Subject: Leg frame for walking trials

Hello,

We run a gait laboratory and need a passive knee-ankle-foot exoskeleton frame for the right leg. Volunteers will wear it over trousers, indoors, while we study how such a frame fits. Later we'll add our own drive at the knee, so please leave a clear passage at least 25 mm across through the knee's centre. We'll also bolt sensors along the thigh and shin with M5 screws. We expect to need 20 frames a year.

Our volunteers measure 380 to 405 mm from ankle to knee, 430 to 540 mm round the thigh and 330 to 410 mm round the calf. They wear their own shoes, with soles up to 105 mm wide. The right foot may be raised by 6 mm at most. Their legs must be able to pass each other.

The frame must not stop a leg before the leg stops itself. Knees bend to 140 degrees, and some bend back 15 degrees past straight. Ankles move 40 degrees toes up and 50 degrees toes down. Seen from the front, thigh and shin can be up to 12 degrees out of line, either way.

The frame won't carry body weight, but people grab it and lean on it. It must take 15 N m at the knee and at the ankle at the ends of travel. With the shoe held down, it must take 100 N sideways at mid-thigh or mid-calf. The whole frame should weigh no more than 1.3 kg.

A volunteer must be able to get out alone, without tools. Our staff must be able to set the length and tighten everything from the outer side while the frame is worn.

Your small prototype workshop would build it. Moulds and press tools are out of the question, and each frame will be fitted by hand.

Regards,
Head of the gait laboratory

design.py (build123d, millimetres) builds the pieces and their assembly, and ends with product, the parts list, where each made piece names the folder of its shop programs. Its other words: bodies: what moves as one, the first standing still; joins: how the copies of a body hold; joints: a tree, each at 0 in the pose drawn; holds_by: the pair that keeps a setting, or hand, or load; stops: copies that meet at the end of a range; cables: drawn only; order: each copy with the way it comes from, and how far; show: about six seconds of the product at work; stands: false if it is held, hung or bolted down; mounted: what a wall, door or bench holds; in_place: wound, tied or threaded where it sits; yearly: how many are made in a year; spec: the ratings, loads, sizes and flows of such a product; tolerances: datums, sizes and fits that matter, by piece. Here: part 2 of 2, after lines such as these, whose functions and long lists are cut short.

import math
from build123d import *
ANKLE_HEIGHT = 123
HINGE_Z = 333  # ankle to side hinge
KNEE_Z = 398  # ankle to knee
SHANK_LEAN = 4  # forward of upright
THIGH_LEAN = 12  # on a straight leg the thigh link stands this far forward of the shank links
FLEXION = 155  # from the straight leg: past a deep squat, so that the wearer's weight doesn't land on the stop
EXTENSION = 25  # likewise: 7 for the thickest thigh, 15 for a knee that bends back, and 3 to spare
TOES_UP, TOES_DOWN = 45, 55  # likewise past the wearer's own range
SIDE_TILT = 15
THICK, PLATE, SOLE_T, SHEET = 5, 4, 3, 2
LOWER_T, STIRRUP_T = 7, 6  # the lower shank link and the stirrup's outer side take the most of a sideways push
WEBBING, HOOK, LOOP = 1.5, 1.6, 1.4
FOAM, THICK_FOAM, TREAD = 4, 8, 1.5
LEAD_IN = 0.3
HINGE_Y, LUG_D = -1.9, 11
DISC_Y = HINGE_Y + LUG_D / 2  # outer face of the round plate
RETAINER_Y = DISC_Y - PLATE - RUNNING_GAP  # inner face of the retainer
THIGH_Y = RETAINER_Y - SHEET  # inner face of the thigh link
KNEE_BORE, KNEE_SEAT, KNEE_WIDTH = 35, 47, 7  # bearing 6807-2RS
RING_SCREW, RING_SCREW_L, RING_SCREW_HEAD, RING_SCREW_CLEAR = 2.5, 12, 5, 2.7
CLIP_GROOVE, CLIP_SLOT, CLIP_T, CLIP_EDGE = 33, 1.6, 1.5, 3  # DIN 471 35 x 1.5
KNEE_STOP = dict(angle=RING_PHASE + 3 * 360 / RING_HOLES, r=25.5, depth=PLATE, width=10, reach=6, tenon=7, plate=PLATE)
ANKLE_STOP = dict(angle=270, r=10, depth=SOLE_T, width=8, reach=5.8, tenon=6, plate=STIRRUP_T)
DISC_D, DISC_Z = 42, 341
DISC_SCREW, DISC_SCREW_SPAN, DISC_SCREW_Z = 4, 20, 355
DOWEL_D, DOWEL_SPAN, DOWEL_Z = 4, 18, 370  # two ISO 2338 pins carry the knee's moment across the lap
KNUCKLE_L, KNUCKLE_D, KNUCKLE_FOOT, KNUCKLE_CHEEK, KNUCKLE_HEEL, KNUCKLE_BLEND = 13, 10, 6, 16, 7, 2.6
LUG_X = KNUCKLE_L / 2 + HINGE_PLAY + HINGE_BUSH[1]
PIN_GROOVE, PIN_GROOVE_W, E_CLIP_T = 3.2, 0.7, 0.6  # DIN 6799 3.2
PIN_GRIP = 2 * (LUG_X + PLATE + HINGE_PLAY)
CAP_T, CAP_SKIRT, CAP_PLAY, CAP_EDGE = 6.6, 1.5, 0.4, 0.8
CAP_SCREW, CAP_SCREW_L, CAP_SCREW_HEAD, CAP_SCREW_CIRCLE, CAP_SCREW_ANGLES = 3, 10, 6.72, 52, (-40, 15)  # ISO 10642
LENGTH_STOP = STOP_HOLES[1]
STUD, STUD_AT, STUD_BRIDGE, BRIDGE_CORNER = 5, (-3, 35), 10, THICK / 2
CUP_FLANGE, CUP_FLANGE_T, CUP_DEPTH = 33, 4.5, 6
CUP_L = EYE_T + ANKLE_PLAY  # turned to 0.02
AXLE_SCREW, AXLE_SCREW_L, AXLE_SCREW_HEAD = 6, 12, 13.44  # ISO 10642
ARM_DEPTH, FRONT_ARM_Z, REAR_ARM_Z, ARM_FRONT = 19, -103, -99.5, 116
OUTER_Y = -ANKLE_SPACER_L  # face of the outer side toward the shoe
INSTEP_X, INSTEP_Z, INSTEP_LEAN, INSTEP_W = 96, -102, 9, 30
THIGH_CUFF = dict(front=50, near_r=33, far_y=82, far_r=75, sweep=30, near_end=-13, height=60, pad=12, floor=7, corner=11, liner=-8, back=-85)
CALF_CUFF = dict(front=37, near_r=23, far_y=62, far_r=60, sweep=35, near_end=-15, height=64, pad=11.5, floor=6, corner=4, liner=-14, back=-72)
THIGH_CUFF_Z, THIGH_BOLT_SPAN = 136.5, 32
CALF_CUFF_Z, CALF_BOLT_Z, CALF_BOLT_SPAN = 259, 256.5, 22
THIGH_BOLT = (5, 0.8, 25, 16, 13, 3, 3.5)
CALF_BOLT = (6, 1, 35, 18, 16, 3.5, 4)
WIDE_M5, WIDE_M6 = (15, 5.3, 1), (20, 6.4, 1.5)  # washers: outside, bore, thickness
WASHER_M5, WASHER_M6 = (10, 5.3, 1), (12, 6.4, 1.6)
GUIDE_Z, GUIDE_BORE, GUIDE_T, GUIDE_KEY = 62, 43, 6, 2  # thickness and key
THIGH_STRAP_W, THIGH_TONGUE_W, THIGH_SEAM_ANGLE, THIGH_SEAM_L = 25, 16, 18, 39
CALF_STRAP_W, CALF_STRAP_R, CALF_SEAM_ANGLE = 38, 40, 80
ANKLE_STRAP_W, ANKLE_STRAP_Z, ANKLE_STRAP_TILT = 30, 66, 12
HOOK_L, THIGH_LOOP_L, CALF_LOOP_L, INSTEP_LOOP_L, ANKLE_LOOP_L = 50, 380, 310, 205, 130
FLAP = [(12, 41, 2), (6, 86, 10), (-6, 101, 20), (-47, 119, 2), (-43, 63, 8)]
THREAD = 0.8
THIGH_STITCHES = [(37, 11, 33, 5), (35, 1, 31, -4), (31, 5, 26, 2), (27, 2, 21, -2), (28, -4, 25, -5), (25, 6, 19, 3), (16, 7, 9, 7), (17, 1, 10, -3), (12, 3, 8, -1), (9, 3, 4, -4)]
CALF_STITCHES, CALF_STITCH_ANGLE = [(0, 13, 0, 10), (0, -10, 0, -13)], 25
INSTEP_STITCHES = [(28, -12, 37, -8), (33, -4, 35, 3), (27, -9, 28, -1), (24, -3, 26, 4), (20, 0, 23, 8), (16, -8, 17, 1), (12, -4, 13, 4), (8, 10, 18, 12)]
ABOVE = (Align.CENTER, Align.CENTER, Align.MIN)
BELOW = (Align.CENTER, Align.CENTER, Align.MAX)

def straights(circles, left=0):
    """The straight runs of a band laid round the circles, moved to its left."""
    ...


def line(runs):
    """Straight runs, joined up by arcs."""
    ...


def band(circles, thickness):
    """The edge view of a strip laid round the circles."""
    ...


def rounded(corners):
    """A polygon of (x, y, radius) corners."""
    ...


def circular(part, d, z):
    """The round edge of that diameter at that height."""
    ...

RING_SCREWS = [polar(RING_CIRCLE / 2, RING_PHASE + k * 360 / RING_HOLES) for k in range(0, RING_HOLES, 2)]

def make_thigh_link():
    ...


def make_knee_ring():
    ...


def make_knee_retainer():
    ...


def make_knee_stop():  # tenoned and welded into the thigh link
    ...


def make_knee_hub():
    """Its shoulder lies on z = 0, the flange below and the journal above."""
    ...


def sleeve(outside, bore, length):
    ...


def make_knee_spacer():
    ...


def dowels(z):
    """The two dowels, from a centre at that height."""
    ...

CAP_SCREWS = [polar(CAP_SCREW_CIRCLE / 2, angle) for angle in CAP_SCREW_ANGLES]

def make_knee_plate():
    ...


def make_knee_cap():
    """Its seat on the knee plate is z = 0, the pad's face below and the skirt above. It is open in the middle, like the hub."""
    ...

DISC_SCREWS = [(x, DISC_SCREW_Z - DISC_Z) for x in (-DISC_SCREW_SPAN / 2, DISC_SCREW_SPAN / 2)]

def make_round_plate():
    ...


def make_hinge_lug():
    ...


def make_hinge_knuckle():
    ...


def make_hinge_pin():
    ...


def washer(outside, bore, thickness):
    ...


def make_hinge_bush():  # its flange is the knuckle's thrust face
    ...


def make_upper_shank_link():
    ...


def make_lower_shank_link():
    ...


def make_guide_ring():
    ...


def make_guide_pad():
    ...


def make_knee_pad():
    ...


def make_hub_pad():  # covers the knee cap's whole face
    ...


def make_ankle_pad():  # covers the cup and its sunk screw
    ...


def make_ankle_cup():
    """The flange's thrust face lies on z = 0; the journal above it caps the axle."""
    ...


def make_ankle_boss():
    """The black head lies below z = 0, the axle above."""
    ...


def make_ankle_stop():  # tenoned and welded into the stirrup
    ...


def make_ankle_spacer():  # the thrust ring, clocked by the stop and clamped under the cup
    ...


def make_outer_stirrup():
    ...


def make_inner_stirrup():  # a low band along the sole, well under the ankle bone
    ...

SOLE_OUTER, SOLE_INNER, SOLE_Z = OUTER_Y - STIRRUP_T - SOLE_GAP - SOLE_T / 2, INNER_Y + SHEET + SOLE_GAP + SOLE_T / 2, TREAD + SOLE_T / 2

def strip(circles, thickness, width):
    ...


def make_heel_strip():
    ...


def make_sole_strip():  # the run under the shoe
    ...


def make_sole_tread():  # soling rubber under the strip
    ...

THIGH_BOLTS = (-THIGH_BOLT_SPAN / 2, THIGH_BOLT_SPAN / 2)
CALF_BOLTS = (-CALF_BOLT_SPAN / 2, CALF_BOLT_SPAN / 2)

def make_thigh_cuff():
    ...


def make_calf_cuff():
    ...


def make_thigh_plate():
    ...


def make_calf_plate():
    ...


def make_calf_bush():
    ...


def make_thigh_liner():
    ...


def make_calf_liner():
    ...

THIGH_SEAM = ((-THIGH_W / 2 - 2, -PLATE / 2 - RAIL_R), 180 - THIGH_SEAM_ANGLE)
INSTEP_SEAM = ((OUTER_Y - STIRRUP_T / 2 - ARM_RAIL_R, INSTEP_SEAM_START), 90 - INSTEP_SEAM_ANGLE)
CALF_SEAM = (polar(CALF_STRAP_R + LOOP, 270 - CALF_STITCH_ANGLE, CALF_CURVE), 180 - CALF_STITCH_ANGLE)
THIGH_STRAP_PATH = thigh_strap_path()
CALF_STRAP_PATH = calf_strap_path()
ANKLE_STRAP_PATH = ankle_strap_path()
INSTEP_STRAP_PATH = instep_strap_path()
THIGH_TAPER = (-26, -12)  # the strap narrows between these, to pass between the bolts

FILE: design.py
def make_thigh_strap():
    with BuildPart() as strap:
        extrude(band(THIGH_STRAP_PATH, WEBBING), THIGH_STRAP_W / 2, both=True)
        with BuildSketch(Plane.XZ):
            wide, narrow = THIGH_TAPER
            Polygon((wide, THIGH_STRAP_W / 2), (narrow, THIGH_TONGUE_W / 2), (0, THIGH_TONGUE_W / 2), (0, THIGH_STRAP_W / 2), align=None)
            mirror(about=Plane.XZ)
        extrude(amount=THIGH_CUFF["pad"], both=True, mode=Mode.SUBTRACT)
    return strap.part


def make_calf_strap():  # all but its stitches
    return strip(CALF_STRAP_PATH, WEBBING, CALF_STRAP_W)


def make_ankle_strap():
    return strip(ANKLE_STRAP_PATH, WEBBING, ANKLE_STRAP_W)


def make_instep_strap():
    return strip(INSTEP_STRAP_PATH, WEBBING, INSTEP_W)


def make_ankle_flap():
    with BuildPart() as flap:
        extrude(rounded(FLAP), WEBBING)
    return flap.part


def make_tape(circles, thickness, width, length, short=0, side=1):
    """Hook or loop tape on a strap's left face (side 1) or right (-1); it ends that far short of the last circle."""
    middle = line(straights(circles, side * (WEBBING + thickness) / 2))
    end = middle.length - short
    with BuildPart() as tape:
        with BuildSketch():
            trace(middle.trim((end - length) / middle.length, end / middle.length).edges(), thickness)
        extrude(amount=width / 2, both=True)
    return tape.part


# Standard parts


def hexagon(flats, height):
    with BuildPart() as head:
        with BuildSketch():
            RegularPolygon(flats / 2, 6, major_radius=False)
        extrude(amount=height)
        with BuildSketch(Plane.XZ):
            edge = flats / 16
            Polygon((0, 0), (flats / 2 - 0.05, 0), (0.6 * flats, edge), (0.6 * flats, height - edge), (flats / 2 - 0.05, height), (0, height), align=None)
        revolve(axis=Axis.Z, mode=Mode.INTERSECT)
    return head.part


def make_lock_nut(d, flats, height, overall):
    with BuildPart() as nut:
        add(hexagon(flats, height))
        with Locations((0, 0, height)):  # the crown that holds the nylon
            Cone(0.47 * flats, 0.4 * flats, overall - height, align=ABOVE)
        Hole(d / 2)
    return nut.part


def screw(head, d, length, key, top, depth):
    with BuildPart() as part:
        add(head)
        Cylinder(d / 2, length, align=BELOW)
        chamfer(circular(part, d, -length), d / 10)
        with BuildSketch(Plane.XY.offset(top)):
            RegularPolygon(key / 2, 6, major_radius=False)
        extrude(amount=-depth, mode=Mode.SUBTRACT)
    return part.part


def make_button_screw(d, length, key):
    with BuildPart() as head:
        with BuildSketch(Plane.XZ):
            with BuildLine():
                Polyline((0.38 * d, 0.55 * d), (0, 0.55 * d), (0, 0), (0.95 * d, 0), (0.95 * d, 0.08 * d))
                RadiusArc((0.95 * d, 0.08 * d), (0.38 * d, 0.55 * d), -d)
            make_face()
        revolve(axis=Axis.Z)
    return screw(head.part, d, length, key, 0.55 * d, 0.35 * d)


def make_cap_screw(d, length, across, key):
    with BuildPart() as head:
        Cylinder(across / 2, d, align=ABOVE)
        chamfer(circular(head, across, d), d / 12)
    return screw(head.part, d, length, key, d, 0.55 * d)


def make_countersunk_screw(d, length, across, key):
    with BuildPart() as head:
        Cone(d / 2, across / 2, (across - d) / 2, align=BELOW)
    return screw(head.part, d, length, key, 0, 0.4 * d)


def make_carriage_bolt(d, pitch, length, threaded, head, height, neck):
    dome = (head**2 / 4 + height**2) / (2 * height)
    with BuildPart() as bolt:
        with Locations((0, 0, height - dome)):
            Sphere(dome)
        split(bisect_by=Plane.XY, keep=Keep.TOP)
        Box(d, d, neck, align=BELOW)
        Cylinder((d - 0.65 * pitch) / 2, length - threaded, align=BELOW)
        with Locations((0, 0, threaded - length)):
            Cylinder(d / 2, threaded, align=BELOW)
        chamfer(circular(bolt, d, -length), 0.6 * pitch)
    return bolt.part


def make_dowel():
    with BuildPart() as pin:
        Cylinder(DOWEL_D / 2, 2 * PLATE, align=ABOVE)
        chamfer(pin.edges().filter_by(GeomType.CIRCLE), DOWEL_D / 10)
    return pin.part


def make_inner_ring(bore, land, width):
    return sleeve(land, bore, width)


def make_outer_ring(outside, land, inner, width):  # with its balls and seals
    with BuildPart() as ring:
        Cylinder(outside / 2, width, align=ABOVE)
        Hole(land / 2)
        chamfer(circular(ring, outside, 0) + circular(ring, outside, width), LEAD_IN)
        with BuildSketch(Plane.XY.offset(LEAD_IN)):
            Circle(land / 2)
            Circle(inner / 2 + 0.05, mode=Mode.SUBTRACT)
        extrude(amount=width - 2 * LEAD_IN)
    return ring.part


def make_circlip():
    inner, back, lug, lug_w, gap, eye = CLIP_GROOVE / 2, 3.9, 5.6, 5, 5, 2.5
    across = (gap + lug_w) / 2
    with BuildPart() as clip:
        with BuildSketch():
            with Locations((0, 0.2 * back)):
                Circle(inner + 0.8 * back)
            with Locations((-across, -0.6 * inner), (across, -0.6 * inner)):
                Rectangle(lug_w, inner + lug, align=(Align.CENTER, Align.MAX))
            Circle(inner + lug, mode=Mode.INTERSECT)
            Circle(inner, mode=Mode.SUBTRACT)
            Rectangle(gap, inner + 2 * lug, align=(Align.CENTER, Align.MAX), mode=Mode.SUBTRACT)
            down = math.sqrt((inner + lug - eye) ** 2 - across**2)
            with Locations((-across, -down), (across, -down)):
                Circle(eye / 2, mode=Mode.SUBTRACT)
        extrude(amount=CLIP_T)
    return clip.part


def make_e_clip():
    with BuildPart() as clip:
        with BuildSketch():
            Circle(3.5)
            Circle(PIN_GROOVE / 2, mode=Mode.SUBTRACT)
            Rectangle(6, 2.7, align=(Align.MIN, Align.CENTER), mode=Mode.SUBTRACT)
        extrude(amount=E_CLIP_T)
    return clip.part


# Frames of the links

FOOT = Pos(0, 0, ANKLE_HEIGHT)
SHANK = FOOT * Rot(0, SHANK_LEAN, 0)
KNEE = SHANK * Pos(0, 0, KNEE_Z)
THIGH = KNEE * Rot(0, THIGH_LEAN, 0)
HINGE = SHANK * Pos(0, HINGE_Y, HINGE_Z) * Plane.YZ.location
ON_THIGH_CUFF = THIGH * Pos(0, THIGH_Y, THIGH_CUFF_Z)
ON_CALF_CUFF = SHANK * Pos(0, LOWER_T, CALF_CUFF_Z)
ON_CALF_STRAP = SHANK * Pos(0, LOWER_T, CALF_BOLT_Z)
ON_ANKLE_STRAP = SHANK * Pos(0, 0, ANKLE_STRAP_Z) * Rot(0, ANKLE_STRAP_TILT, 0)
ON_INSTEP_STRAP = FOOT * Pos(INSTEP_X, 0, INSTEP_Z) * Rot(0, INSTEP_LEAN, 0) * Plane.YZ.location


def outward(frame, x, y, z):
    """A place whose Z points away from the leg."""
    return frame * Pos(x, y, z) * Rot(90, 0, 0)


def inward(frame, x, y, z):
    """A place whose Z points toward the leg."""
    return frame * Pos(x, y, z) * Rot(-90, 0, 0)


def upright(frame, y, stop):
    """The place of a stop block that stands toward the leg from a face at y."""
    return outward(frame, 0, y, 0) * Rot(0, 0, stop["angle"]) * Plane((stop["r"], 0, 0), x_dir=(0, -1, 0), z_dir=(1, 0, 0)).location


if __name__ == "__main__":
    knee_bearing_y = THIGH_Y - KNEE_WIDTH  # outer face
    cup_y = CUP_L  # thrust face
    cap_y = DISC_Y + CAP_T  # face under the pad
    guide_y = LOWER_T + GUIDE_T
    thigh_face, thigh_bolts = THIGH_Y - PLATE, [THIGH_CUFF_Z + z for z in THIGH_BOLTS]
    calf_bolts = [CALF_BOLT_Z + z for z in CALF_BOLTS]
    thigh_seat, calf_seat = THIGH_Y + THIGH_CUFF["floor"] + SHEET, LOWER_T + CALF_CUFF["floor"] + SHEET
    lug_seats = [HINGE * Rot(turn, 0, 0) * Pos(0, 0, LUG_X) for turn in (0, 180)]
    lug, hinge_bush, calf_bush, dowel = make_hinge_lug(), make_hinge_bush(), make_calf_bush(), make_dowel()
    wide_m5, washer_m5, nut_m5 = washer(*WIDE_M5), washer(*WASHER_M5), make_lock_nut(5, 8, 4.7, 6.2)
    wide_m6, washer_m6, nut_m6 = washer(*WIDE_M6), washer(*WASHER_M6), make_lock_nut(6, 10, 5.2, 7)
    thigh_bolt, calf_bolt = make_carriage_bolt(*THIGH_BOLT), make_carriage_bolt(*CALF_BOLT)
    ring_screw, plate_screw = make_countersunk_screw(RING_SCREW, RING_SCREW_L, RING_SCREW_HEAD, 1.5), make_button_screw(DISC_SCREW, 8, 2.5)
    cap_screw = make_countersunk_screw(CAP_SCREW, CAP_SCREW_L, CAP_SCREW_HEAD, 2)

    assembly = Compound(children=[
        outward(FOOT, 0, OUTER_Y, 0) * make_outer_stirrup(),  # Outer stirrup-1
        FOOT * Pos(0, 0, FRONT_ARM_Z) * make_inner_stirrup(),  # Inner stirrup-1
        FOOT * Pos(0, 0, (FRONT_ARM_Z + REAR_ARM_Z) / 2) * make_heel_strip(),  # Heel strip-1
        Pos(INSTEP_X, 0, 0) * Plane.YZ.location * make_sole_strip(),  # Sole strip-1
        Pos(INSTEP_X, (SOLE_OUTER + SOLE_INNER) / 2, 0) * make_sole_tread(),  # Sole tread-1
        ON_INSTEP_STRAP * make_instep_strap(),  # Instep strap-1
        ON_INSTEP_STRAP * make_tape(INSTEP_STRAP_PATH, HOOK, INSTEP_W, HOOK_L),  # Instep hook tape-1
        ON_INSTEP_STRAP * make_tape(INSTEP_STRAP_PATH, LOOP, INSTEP_W, INSTEP_LOOP_L, HOOK_L),  # Instep loop tape-1
        inward(FOOT, 0, OUTER_Y - STIRRUP_T, 0) * make_ankle_boss(),  # Ankle boss-1
        upright(FOOT, OUTER_Y, ANKLE_STOP) * make_ankle_stop(),  # Ankle stop-1
        outward(FOOT, 0, 0, 0) * make_ankle_spacer(),  # Ankle spacer-1
        outward(FOOT, 0, cup_y, 0) * make_ankle_cup(),  # Ankle cup-1
        inward(FOOT, 0, cup_y + CUP_FLANGE_T, 0) * make_countersunk_screw(AXLE_SCREW, AXLE_SCREW_L, AXLE_SCREW_HEAD, 4),  # Axle screw-1
        inward(FOOT, 0, cup_y + CUP_FLANGE_T, 0) * make_ankle_pad(),  # Ankle pad-1
        outward(SHANK, 0, LOWER_T, 0) * make_lower_shank_link(),  # Lower shank link-1
        outward(SHANK, 0, guide_y, GUIDE_Z) * make_guide_ring(),  # Guide ring-1
        outward(SHANK, 0, guide_y + THICK_FOAM, GUIDE_Z) * make_guide_pad(),  # Guide pad-1
        inward(SHANK, STUD_AT[0], guide_y, STUD_AT[1]) * washer_m5,  # Washer M5-1
        inward(SHANK, STUD_AT[0], guide_y + WASHER_M5[2], STUD_AT[1]) * make_button_screw(STUD, 20, 3),  # Guide screw-1
        ON_ANKLE_STRAP * make_ankle_strap(),  # Ankle strap-1
        outward(SHANK, 0, -WEBBING, 0) * make_ankle_flap(),  # Ankle flap-1
        ON_ANKLE_STRAP * make_tape(ANKLE_STRAP_PATH, HOOK, ANKLE_STRAP_W, HOOK_L, side=-1),  # Hook tab-1
        ON_ANKLE_STRAP * make_tape([(x, y, -r) for x, y, r in ANKLE_STRAP_PATH[::-1]], LOOP, ANKLE_STRAP_W, ANKLE_LOOP_L, side=-1),  # Loop tab-1
        outward(SHANK, 0, 0, 0) * make_upper_shank_link(),  # Upper shank link-1
        ON_CALF_CUFF * make_calf_cuff(),  # Calf cuff-1
        ON_CALF_CUFF * make_calf_liner(),  # Calf liner-1
        outward(SHANK, 0, calf_seat, CALF_BOLT_Z) * make_calf_plate(),  # Calf plate-1
        ON_CALF_STRAP * make_calf_strap(),  # Calf strap-1
        ON_CALF_STRAP * make_tape(CALF_STRAP_PATH, HOOK, CALF_STRAP_W, HOOK_L),  # Calf hook tape-1
        ON_CALF_STRAP * make_tape(CALF_STRAP_PATH, LOOP, CALF_STRAP_W, CALF_LOOP_L, HOOK_L),  # Calf loop tape-1
        *[outward(SHANK, 0, LOWER_T, z) * calf_bush for z in calf_bolts],  # Calf bush
        *[inward(SHANK, 0, calf_seat, z) * calf_bolt for z in calf_bolts],  # Calf bolt
        *[outward(SHANK, 0, -THICK, z) * wide_m6 for z in calf_bolts],  # Wide washer M6
        *[outward(SHANK, 0, -THICK - WIDE_M6[2], z) * washer_m6 for z in calf_bolts],  # Washer M6
        *[outward(SHANK, 0, -THICK - WIDE_M6[2] - WASHER_M6[2], z) * nut_m6 for z in calf_bolts],  # Nut M6
        outward(SHANK, LENGTH_STOP[0], -THICK, LENGTH_STOP[1]) * make_cap_screw(5, 10, 8.5, 4),  # Length stop screw-1
        HINGE * Pos(0, 0, -KNUCKLE_L / 2) * make_hinge_knuckle(),  # Hinge knuckle-1
        *[place * hinge_bush for place in lug_seats],  # Hinge bush
        *[place * lug for place in lug_seats],  # Hinge lug
        HINGE * Pos(0, 0, -PIN_GRIP / 2) * make_hinge_pin(),  # Hinge pin-1
        HINGE * Pos(0, 0, (PIN_GRIP + PIN_GROOVE_W - E_CLIP_T) / 2) * make_e_clip(),  # Hinge clip-1
        outward(SHANK, 0, DISC_Y + PLATE, DISC_Z) * make_round_plate(),  # Round plate-1
        outward(SHANK, 0, DISC_Y + PLATE + FOAM, DISC_Z) * make_knee_pad(),  # Knee pad-1
        *[outward(SHANK, x, DISC_Y + PLATE, z) * dowel for x, z in dowels(0)],  # Plate dowel
        *[outward(SHANK, x, DISC_Y - PLATE, DISC_Z + z) * plate_screw for x, z in DISC_SCREWS],  # Plate screw
        outward(KNEE, 0, DISC_Y, 0) * make_knee_plate(),  # Knee plate-1
        inward(KNEE, 0, knee_bearing_y, 0) * make_knee_hub(),  # Knee hub-1
        inward(KNEE, 0, THIGH_Y, 0) * make_knee_spacer(),  # Knee spacer-1
        inward(KNEE, 0, DISC_Y, 0) * make_circlip(),  # Knee circlip-1
        outward(KNEE, 0, DISC_Y, 0) * make_knee_cap(),  # Knee cap-1
        *[inward(KNEE, x, cap_y, z) * cap_screw for x, z in CAP_SCREWS],  # Cap screw
        outward(KNEE, 0, cap_y + THICK_FOAM, 0) * make_hub_pad(),  # Hub pad-1
        inward(KNEE, 0, knee_bearing_y, 0) * make_inner_ring(KNEE_BORE, 38.8, KNEE_WIDTH),  # Knee bearing inner ring-1
        inward(THIGH, 0, knee_bearing_y, 0) * make_outer_ring(KNEE_SEAT, 43.6, 38.8, KNEE_WIDTH),  # Knee bearing outer ring-1
        outward(THIGH, 0, THIGH_Y, 0) * make_thigh_link(),  # Thigh link-1
        outward(THIGH, 0, thigh_face, 0) * make_knee_ring(),  # Knee ring-1
        outward(THIGH, 0, RETAINER_Y, 0) * make_knee_retainer(),  # Knee retainer-1
        *[inward(THIGH, x, RETAINER_Y, z) * ring_screw for x, z in RING_SCREWS],  # Ring screw
        upright(THIGH, THIGH_Y, KNEE_STOP) * make_knee_stop(),  # Knee stop-1
        ON_THIGH_CUFF * make_thigh_cuff(),  # Thigh cuff-1
        ON_THIGH_CUFF * make_thigh_liner(),  # Thigh liner-1
        outward(THIGH, 0, thigh_seat, THIGH_CUFF_Z) * make_thigh_plate(),  # Thigh plate-1
        ON_THIGH_CUFF * make_thigh_strap(),  # Thigh strap-1
        ON_THIGH_CUFF * make_tape(THIGH_STRAP_PATH, HOOK, THIGH_STRAP_W, HOOK_L),  # Thigh hook tape-1
        ON_THIGH_CUFF * make_tape(THIGH_STRAP_PATH, LOOP, THIGH_STRAP_W, THIGH_LOOP_L, HOOK_L),  # Thigh loop tape-1
        *[inward(THIGH, 0, thigh_seat, z) * thigh_bolt for z in thigh_bolts],  # Thigh bolt
        *[outward(THIGH, 0, thigh_face, z) * wide_m5 for z in thigh_bolts],  # Wide washer M5
        *[outward(THIGH, 0, thigh_face - WIDE_M5[2], z) * washer_m5 for z in thigh_bolts],  # Washer M5
        *[outward(THIGH, 0, thigh_face - WIDE_M5[2] - WASHER_M5[2], z) * nut_m5 for z in thigh_bolts],  # Nut M5
    ])


def point(place):
    return [round(v, 3) for v in place.position]


def way(frame, x, y, z):
    return [round(v, 5) for v in (frame * Pos(x, y, z)).position - frame.position]


def copies(name, *numbers):
    return [f"{name}-{k}" for k in numbers]


def stitches(body, frame, sewn, marks):
    """White hand stitches on a seam; each mark runs between two places, along and across the strap."""
    corner, heading = sewn
    face = frame * Pos(*corner) * Rot(0, 0, heading) * Pos(0, WEBBING / 2 + THREAD / 2)
    return [
        {"d": THREAD, "finish": "white thread", "through": [[body, point(face * Pos(u, 0, v)), way(face, u1 - u0, 0, v1 - v0)] for u, v in ((u0, v0), (u1, v1))]}
        for u0, v0, u1, v1 in marks
    ]


def made(folder, material, finish, **more):
    return {"folder": folder, "material": material, "finish": finish, **more}


def sew_on(kind, width, length):
    return {"bought": f"sew-on {kind} tape {width} x {length}", "material": "fabric", "finish": CLOTH, "grams": round(width * length / 3000, 1)}


def carriage_bolt(bolt, grams):
    d, pitch, length, threaded = bolt[:4]
    return {
        "bought": f"carriage bolt M{d} x {length}, DIN 603, class 4.6, zinc plated", "material": "zinc steel", "finish": BRIGHT, "grams": grams,
        "threads": [{"male": True, "d": d, "pitch": pitch, "from": [0, 0, -length], "to": [0, 0, round(threaded - length, 1)]}],
    }


def tapes(strap):
    return [f"{strap} hook tape-1", f"{strap} loop tape-1"]


STEEL, BRONZE = "structural steel S355", "phosphor bronze"
HARD_STEEL = "wear steel 450 HB"  # links and stirrup: quenched plate, cut as sold, that yields at 1200 MPa
GREY, BRIGHT, BLACK = "#7c8390 zinc steel", "zinc steel", "blackened steel"
BLUE, PURPLE, PAD, CLOTH = "#3d9be9 plastic", "#6b3a70 foam", "black foam", "black fabric"
KNEE_BEARING = "sealed thin section ball bearing 6807-2RS, 35 x 47 x 7"
OUT, IN, AHEAD, UP = [0, -1, 0], [0, 1, 0], way(SHANK, 1, 0, 0), way(SHANK, 0, 0, 1)
BACK = way(SHANK, -1, 0, 0)
ANKLE_RANGE = [-TOES_DOWN - SHANK_LEAN, TOES_UP - SHANK_LEAN]
KNEE_RANGE = [-FLEXION, EXTENSION]


def put(names, side=None, travel=30):
    return {"put": names, "from": side, "travel": travel} if side else {"put": names}


product = {
    "name": "Knee-ankle-foot exoskeleton, right leg",
    "yearly": 20,
    "pieces": {
        "Outer stirrup": made("outer_stirrup", HARD_STEEL, GREY),
        "Inner stirrup": made("inner_stirrup", HARD_STEEL, GREY),
        "Heel strip": made("heel_strip", HARD_STEEL, GREY),
        "Sole strip": made("sole_strip", HARD_STEEL, GREY),
        "Sole tread": made("sole_tread", "rubber", "black rubber"),
        "Ankle boss": made("ankle_boss", "steel C45", BLACK),
        "Ankle stop": made("ankle_stop", HARD_STEEL, GREY),
        "Ankle spacer": made("ankle_spacer", BRONZE, "#4a3d2a bronze"),
        "Ankle cup": made("ankle_cup", BRONZE, "bronze"),
        "Lower shank link": made("lower_shank_link", HARD_STEEL, GREY),
        "Upper shank link": made("upper_shank_link", HARD_STEEL, GREY),
        "Hinge knuckle": made("hinge_knuckle", STEEL, GREY),
        "Hinge lug": made("hinge_lug", STEEL, GREY),
        "Hinge pin": made("hinge_pin", "alloy steel 42CrMo4", BLACK),  # from quenched and tempered bar
        "Hinge bush": made("hinge_bush", BRONZE, "bronze"),
        "Round plate": made("round_plate", STEEL, GREY),
        "Knee plate": made("knee_plate", STEEL, BLACK),
        "Knee hub": made("knee_hub", "steel C45", BLACK),
        "Knee spacer": made("knee_spacer", "aluminium 6061-T6", "aluminium"),
        "Knee retainer": made("knee_retainer", STEEL, BLACK),
        "Knee stop": made("knee_stop", STEEL, GREY),
        "Calf bush": made("calf_bush", "steel C45", BLACK),
        "Calf plate": made("calf_plate", STEEL, BLACK),
        "Thigh plate": made("thigh_plate", STEEL, BLACK),
        "Thigh link": made("thigh_link", HARD_STEEL, GREY),
        "Knee ring": made("knee_ring", "PETG", BLUE),
        "Knee cap": made("knee_cap", "PETG", "black plastic"),
        "Guide ring": made("guide_ring", "PETG", BLUE),
        "Thigh cuff": made("thigh_cuff", "PETG", BLUE),
        "Calf cuff": made("calf_cuff", "PETG", BLUE),
        "Thigh liner": made("thigh_liner", "foam", PURPLE),
        "Calf liner": made("calf_liner", "foam", PURPLE),
        "Guide pad": made("guide_pad", "foam", PURPLE),
        "Knee pad": made("knee_pad", "foam", PURPLE),
        "Hub pad": made("hub_pad", "foam", PAD),
        "Ankle pad": made("ankle_pad", "foam", PAD),
        # The straps are polyester webbing, hot-cut
        "Thigh strap": made("thigh_strap", "fabric", CLOTH),
        "Calf strap": made("calf_strap", "fabric", CLOTH),
        "Ankle strap": made("ankle_strap", "fabric", CLOTH),
        "Ankle flap": made("ankle_flap", "fabric", CLOTH),
        "Instep strap": made("instep_strap", "fabric", CLOTH),
        "Thigh hook tape": sew_on("hook", THIGH_STRAP_W, HOOK_L),
        "Thigh loop tape": sew_on("loop", THIGH_STRAP_W, THIGH_LOOP_L),
        "Calf hook tape": sew_on("hook", CALF_STRAP_W, HOOK_L),
        "Calf loop tape": sew_on("loop", CALF_STRAP_W, CALF_LOOP_L),
        "Instep hook tape": sew_on("hook", INSTEP_W, HOOK_L),
        "Instep loop tape": sew_on("loop", INSTEP_W, INSTEP_LOOP_L),
        "Hook tab": sew_on("hook", ANKLE_STRAP_W, HOOK_L),
        "Loop tab": sew_on("loop", ANKLE_STRAP_W, ANKLE_LOOP_L),
        "Knee bearing inner ring": {"bought": KNEE_BEARING, "material": "bearing steel", "finish": "ground steel", "grams": 11},
        "Knee bearing outer ring": {"bought": KNEE_BEARING, "material": "bearing steel", "finish": "ground steel", "grams": 18},
        "Knee circlip": {"bought": "shaft circlip DIN 471 35 x 1.5, groove 33 x 1.6", "material": "spring steel", "finish": "blackened spring steel", "grams": 4.1},
        "Hinge clip": {"bought": "DIN6799 3.2"},
        "Ring screw": {
            "bought": "countersunk thread-forming screw for plastics 2.5 x 12", "material": "steel", "finish": BLACK, "grams": 0.5,
            "threads": [{"male": True, "d": RING_SCREW, "pitch": -1.1, "from": [0, 0, -1.5], "to": [0, 0, -RING_SCREW_L]}],
        },
        "Axle screw": {"bought": "ISO10642 M6x12"},
        "Cap screw": {"bought": "ISO10642 M3x10"},
        "Guide screw": {"bought": "ISO7380 M5x20", "finish": BRIGHT},
        "Plate screw": {"bought": "ISO7380 M4x8", "finish": BRIGHT},
        "Plate dowel": {"bought": "ISO2338 4x8"},
        "Length stop screw": {"bought": "ISO4762 M5x10", "finish": BLACK},
        "Thigh bolt": carriage_bolt(THIGH_BOLT, 5),
        "Calf bolt": carriage_bolt(CALF_BOLT, 9.6),

        "Wide washer M5": {"bought": "large or penny washer ISO7093 M5, 15 x 1, zinc steel", "material": "mild steel", "finish": BRIGHT, "grams": 1.2},
        "Wide washer M6": {"bought": "large or penny washer M6, 20 x 1.5, zinc steel", "material": "mild steel", "finish": BRIGHT, "grams": 3.3},
        "Washer M5": {"bought": "ISO7089 M5"},
        "Washer M6": {"bought": "ISO7089 M6"},
        "Nut M5": {"bought": "ISO7040 M5", "finish": BRIGHT},
        "Nut M6": {"bought": "ISO7040 M6", "finish": BRIGHT},
    },
    "bodies": {
        "foot": ["Outer stirrup-1"],
        "shank": [
            "Lower shank link-1", "Upper shank link-1", "Hinge knuckle-1", "Hinge pin-1", "Hinge clip-1",
            "Guide ring-1", "Guide pad-1", "Guide screw-1", "Washer M5-1", "Ankle strap-1", "Ankle flap-1", "Hook tab-1", "Loop tab-1",
            "Calf cuff-1", "Calf liner-1", "Calf plate-1", "Calf strap-1", *tapes("Calf"), *copies("Calf bush", 1, 2),
            *copies("Calf bolt", 1, 2), *copies("Wide washer M6", 1, 2), *copies("Washer M6", 1, 2), *copies("Nut M6", 1, 2),
            "Length stop screw-1",
        ],
        "knee block": [
            "Round plate-1", *copies("Hinge lug", 1, 2), *copies("Hinge bush", 1, 2), "Knee pad-1", *copies("Plate dowel", 1, 2),
            *copies("Plate screw", 1, 2), "Knee plate-1", "Knee hub-1", "Knee spacer-1", "Knee circlip-1", "Knee bearing inner ring-1",
            "Knee cap-1", *copies("Cap screw", 1, 2), "Hub pad-1",
        ],
        "thigh": [
            "Thigh link-1", "Knee bearing outer ring-1", "Knee ring-1", "Knee retainer-1", *copies("Ring screw", *range(1, 8)), "Knee stop-1",
            "Thigh cuff-1", "Thigh liner-1", "Thigh plate-1", "Thigh strap-1", *tapes("Thigh"),
            *copies("Thigh bolt", 1, 2), *copies("Wide washer M5", 1, 2), *copies("Washer M5", 2, 3), *copies("Nut M5", 1, 2),
        ],
    },
    "joins": [
        # TIG welds; the tenons are plug-welded from the far side and ground flush
        *[[side, strip_, "weld"] for side in ("Outer stirrup-1", "Inner stirrup-1") for strip_ in ("Heel strip-1", "Sole strip-1")],
        ["Hinge knuckle-1", "Upper shank link-1", "weld"],
        *[[name, "Round plate-1", "weld"] for name in copies("Hinge lug", 1, 2)],
        ["Ankle stop-1", "Outer stirrup-1", "weld"],
        ["Knee stop-1", "Thigh link-1", "weld"],
        ["Knee hub-1", "Knee plate-1", "press"],
        ["Knee bearing inner ring-1", "Knee hub-1", "press"],
        ["Knee bearing outer ring-1", "Thigh link-1", "press"],
        *[[f"Hinge bush-{k}", f"Hinge lug-{k}", "press"] for k in (1, 2)],
        ["Hinge pin-1", "Hinge knuckle-1", "press"],
        *[[name, "Round plate-1", "press"] for name in copies("Plate dowel", 1, 2)],
        ["Knee circlip-1", "Knee hub-1", "snap"],
        ["Hinge clip-1", "Hinge pin-1", "snap"],
        ["Thigh liner-1", "Thigh cuff-1", "glue"],
        ["Calf liner-1", "Calf cuff-1", "glue"],
        ["Guide pad-1", "Guide ring-1", "glue"],
        ["Knee pad-1", "Round plate-1", "glue"],
        ["Hub pad-1", "Knee cap-1", "glue"],
        ["Ankle pad-1", "Ankle cup-1", "glue"],
        ["Sole tread-1", "Sole strip-1", "glue"],
        # These three straps aren't knotted: each is looped round a steel rail and stitched to itself
        ["Thigh strap-1", "Thigh link-1", "tie"],
        ["Calf strap-1", "Calf plate-1", "tie"],
        ["Instep strap-1", "Outer stirrup-1", "tie"],
        ["Ankle flap-1", "Ankle strap-1", "sew"],
        *[[f"{kind} tab-1", "Ankle strap-1", "sew"] for kind in ("Hook", "Loop")],
        *[[tape, f"{strap} strap-1", "sew"] for strap in ("Thigh", "Calf", "Instep") for tape in tapes(strap)],
    ],
    # The two plates are screwed together, reamed through for the dowels, marked, and kept as a pair
    "tolerances": {"together": [["Round plate", "Knee plate"]]},
    # No axis has a drive or holds a setting. "load" is the wearer's leg, which moves them and holds the pose; taken off, the frame folds to its stops
    "joints": [
        {"name": "ankle", "type": "hinge", "on": "foot", "moves": "shank", "at": point(SHANK * Pos(0, LOWER_T / 2, 0)), "axis": IN, "range": ANKLE_RANGE, "holds_by": "load"},
        {"name": "side hinge", "type": "hinge", "on": "shank", "moves": "knee block", "at": point(HINGE), "axis": AHEAD, "range": [-SIDE_TILT, SIDE_TILT], "holds_by": "load"},
        {"name": "knee", "type": "hinge", "on": "knee block", "moves": "thigh", "at": point(KNEE * Pos(0, THIGH_Y - KNEE_WIDTH / 2, 0)), "axis": IN, "range": KNEE_RANGE, "holds_by": "load"},
    ],
    "stops": [
        *[{"joint": "ankle", "at": end, "between": ["Lower shank link-1", "Ankle stop-1"]} for end in ANKLE_RANGE],
        {"joint": "side hinge", "at": -SIDE_TILT, "between": ["Round plate-1", "Upper shank link-1"]},
        {"joint": "side hinge", "at": SIDE_TILT, "between": ["Round plate-1", "Hinge knuckle-1"]},
        *[{"joint": "knee", "at": end, "between": ["Knee stop-1", "Knee plate-1"]} for end in KNEE_RANGE],
    ],
    # The frame has no supply, sensor or cable: these are the white threads of the straps' seams
    "cables": [
        *stitches("thigh", ON_THIGH_CUFF, THIGH_SEAM, THIGH_STITCHES),
        *stitches("shank", ON_CALF_STRAP, CALF_SEAM, CALF_STITCHES),
        *stitches("foot", ON_INSTEP_STRAP, INSTEP_SEAM, INSTEP_STITCHES),
    ],
    # Screws in tapped steel take medium threadlocker, but for the length stop, which is moved on the wearer. The ankle cup and the hinge pin take grease.
    # The cuffs' lock nuts are tightened on the wearer, from outside: the bolts' square necks can't turn in the plates.
    "order": [
        put(["Sole strip-1"]),
        put(["Outer stirrup-1", "Inner stirrup-1"], [0, 0, 1]),
        put(["Heel strip-1"], [1, 0, 0]),
        put(["Ankle stop-1"], IN),
        put(["Sole tread-1"], [0, 0, -1]),
        put(["Ankle boss-1"], OUT),
        put(["Ankle spacer-1"], IN),
        {"group": "lower shank", "steps": [
            put(["Lower shank link-1"]),
            put(["Guide ring-1"], IN),
            put(["Washer M5-1"], IN),
            put(["Guide screw-1"], IN),
            put(["Guide pad-1"], IN),
        ]},
        put(["@lower shank"], IN),
        put(["Ankle cup-1"], IN),
        put(["Axle screw-1"], IN),
        {"group": "upper shank", "steps": [
            put(["Upper shank link-1"]),
            put(["Hinge knuckle-1"], UP),
            {"group": "fork", "steps": [
                put(["Round plate-1"]),
                put(copies("Hinge lug", 1, 2), OUT),
                put(copies("Plate dowel", 1, 2), OUT),
                *[{"put": [f"Hinge bush-{k}"], "path": [way(SHANK, x, 0, 0), [0, -30, 0]]} for k, x in ((1, -LUG_X), (2, LUG_X))],
            ]},
            put(["@fork"], IN),
            put(["Hinge pin-1"], BACK),
            put(["Hinge clip-1"], OUT),
            put(["Length stop screw-1"], OUT),
        ]},
        put(["@upper shank"], OUT),
        put(["Calf cuff-1"], IN),
        put(copies("Calf bush", 1, 2), IN),
        put(["Calf plate-1"], IN),
        put(copies("Calf bolt", 1, 2), IN, 40),
        put(copies("Wide washer M6", 1, 2), OUT),
        put(copies("Washer M6", 1, 2), OUT),
        put(copies("Nut M6", 1, 2), OUT),
        {"group": "thigh and knee", "steps": [
            put(["Thigh link-1"]),
            put(["Knee stop-1"], IN),
            put(["Knee retainer-1"], IN),
            put(["Knee bearing outer ring-1", "Knee bearing inner ring-1"], OUT),
            put(["Knee ring-1"], OUT),
            put(copies("Ring screw", *range(1, 8)), IN),
            put(["Knee hub-1"], OUT),
            put(["Knee spacer-1"], IN),
            put(["Knee plate-1"], IN),
            put(["Knee circlip-1"], IN),
            put(["Thigh cuff-1"], IN),
            put(["Thigh plate-1"], IN),
            put(copies("Thigh bolt", 1, 2), IN),
            put(copies("Wide washer M5", 1, 2), OUT),
            put(copies("Washer M5", 2, 3), OUT),
            put(copies("Nut M5", 1, 2), OUT),
        ]},
        put(["@thigh and knee"], OUT),
        put(copies("Plate screw", 1, 2), OUT),
        put(["Knee cap-1"], IN),
        put(copies("Cap screw", 1, 2), IN),
        put(["Knee pad-1", "Hub pad-1", "Ankle pad-1"], IN),
        put(["Calf liner-1"], UP, 70),
        put(["Thigh liner-1"], way(THIGH, 0, 0, 1), 70),
        # The tapes are sewn on the flat straps, and are threaded with them
        {"put": ["Thigh strap-1", "Calf strap-1", "Ankle strap-1", "Instep strap-1"], "in_place": "threaded"},
        {"put": ["Thigh loop tape-1", "Calf loop tape-1", "Instep loop tape-1", "Loop tab-1"], "in_place": "threaded"},
        {"put": ["Thigh hook tape-1", "Calf hook tape-1", "Instep hook tape-1", "Hook tab-1"], "in_place": "threaded"},
        put(["Ankle flap-1"], OUT),
    ],
    "show": [
        {"move": {"ankle": -14, "knee": -3}, "seconds": 0.7},  # heel strike
        {"move": {"ankle": 4, "knee": -20, "side hinge": 5}, "seconds": 0.7},  # weight on the leg
        {"move": {"ankle": -22, "knee": -45, "side hinge": -6}, "seconds": 0.7},  # push off
        {"move": {"ankle": 30, "knee": -120, "side hinge": 0}, "seconds": 1.5},  # squat
        {"move": {"ankle": 0, "knee": -5, "side hinge": 12}, "seconds": 1.4},  # stand up
        {"move": {"side hinge": -12}, "seconds": 0.6},
        {"move": {"ankle": 0, "knee": 0, "side hinge": 0}, "seconds": 0.6},
    ],
    "stands": False,
    "mounted": ["Sole strip-1"],  # nothing is bolted down: the frame is strapped to the leg, and the shoe stands on this strip
    "spec": {
        "grams": 1300,
        # A hand's 100 N: on the thigh cuff or the stirrup's toe against a stop, and sideways at either cuff with the shoe on the sole strip
        "loads": [
            {"joint": "knee", "newton_metres": 15},
            {"joint": "ankle", "newton_metres": 15},
            {"on": "Thigh link-1", "newtons": 100, "way": OUT, "at": point(ON_THIGH_CUFF)},
            {"on": "Lower shank link-1", "newtons": 100, "way": OUT, "at": point(ON_CALF_CUFF)},
        ],
    },
}
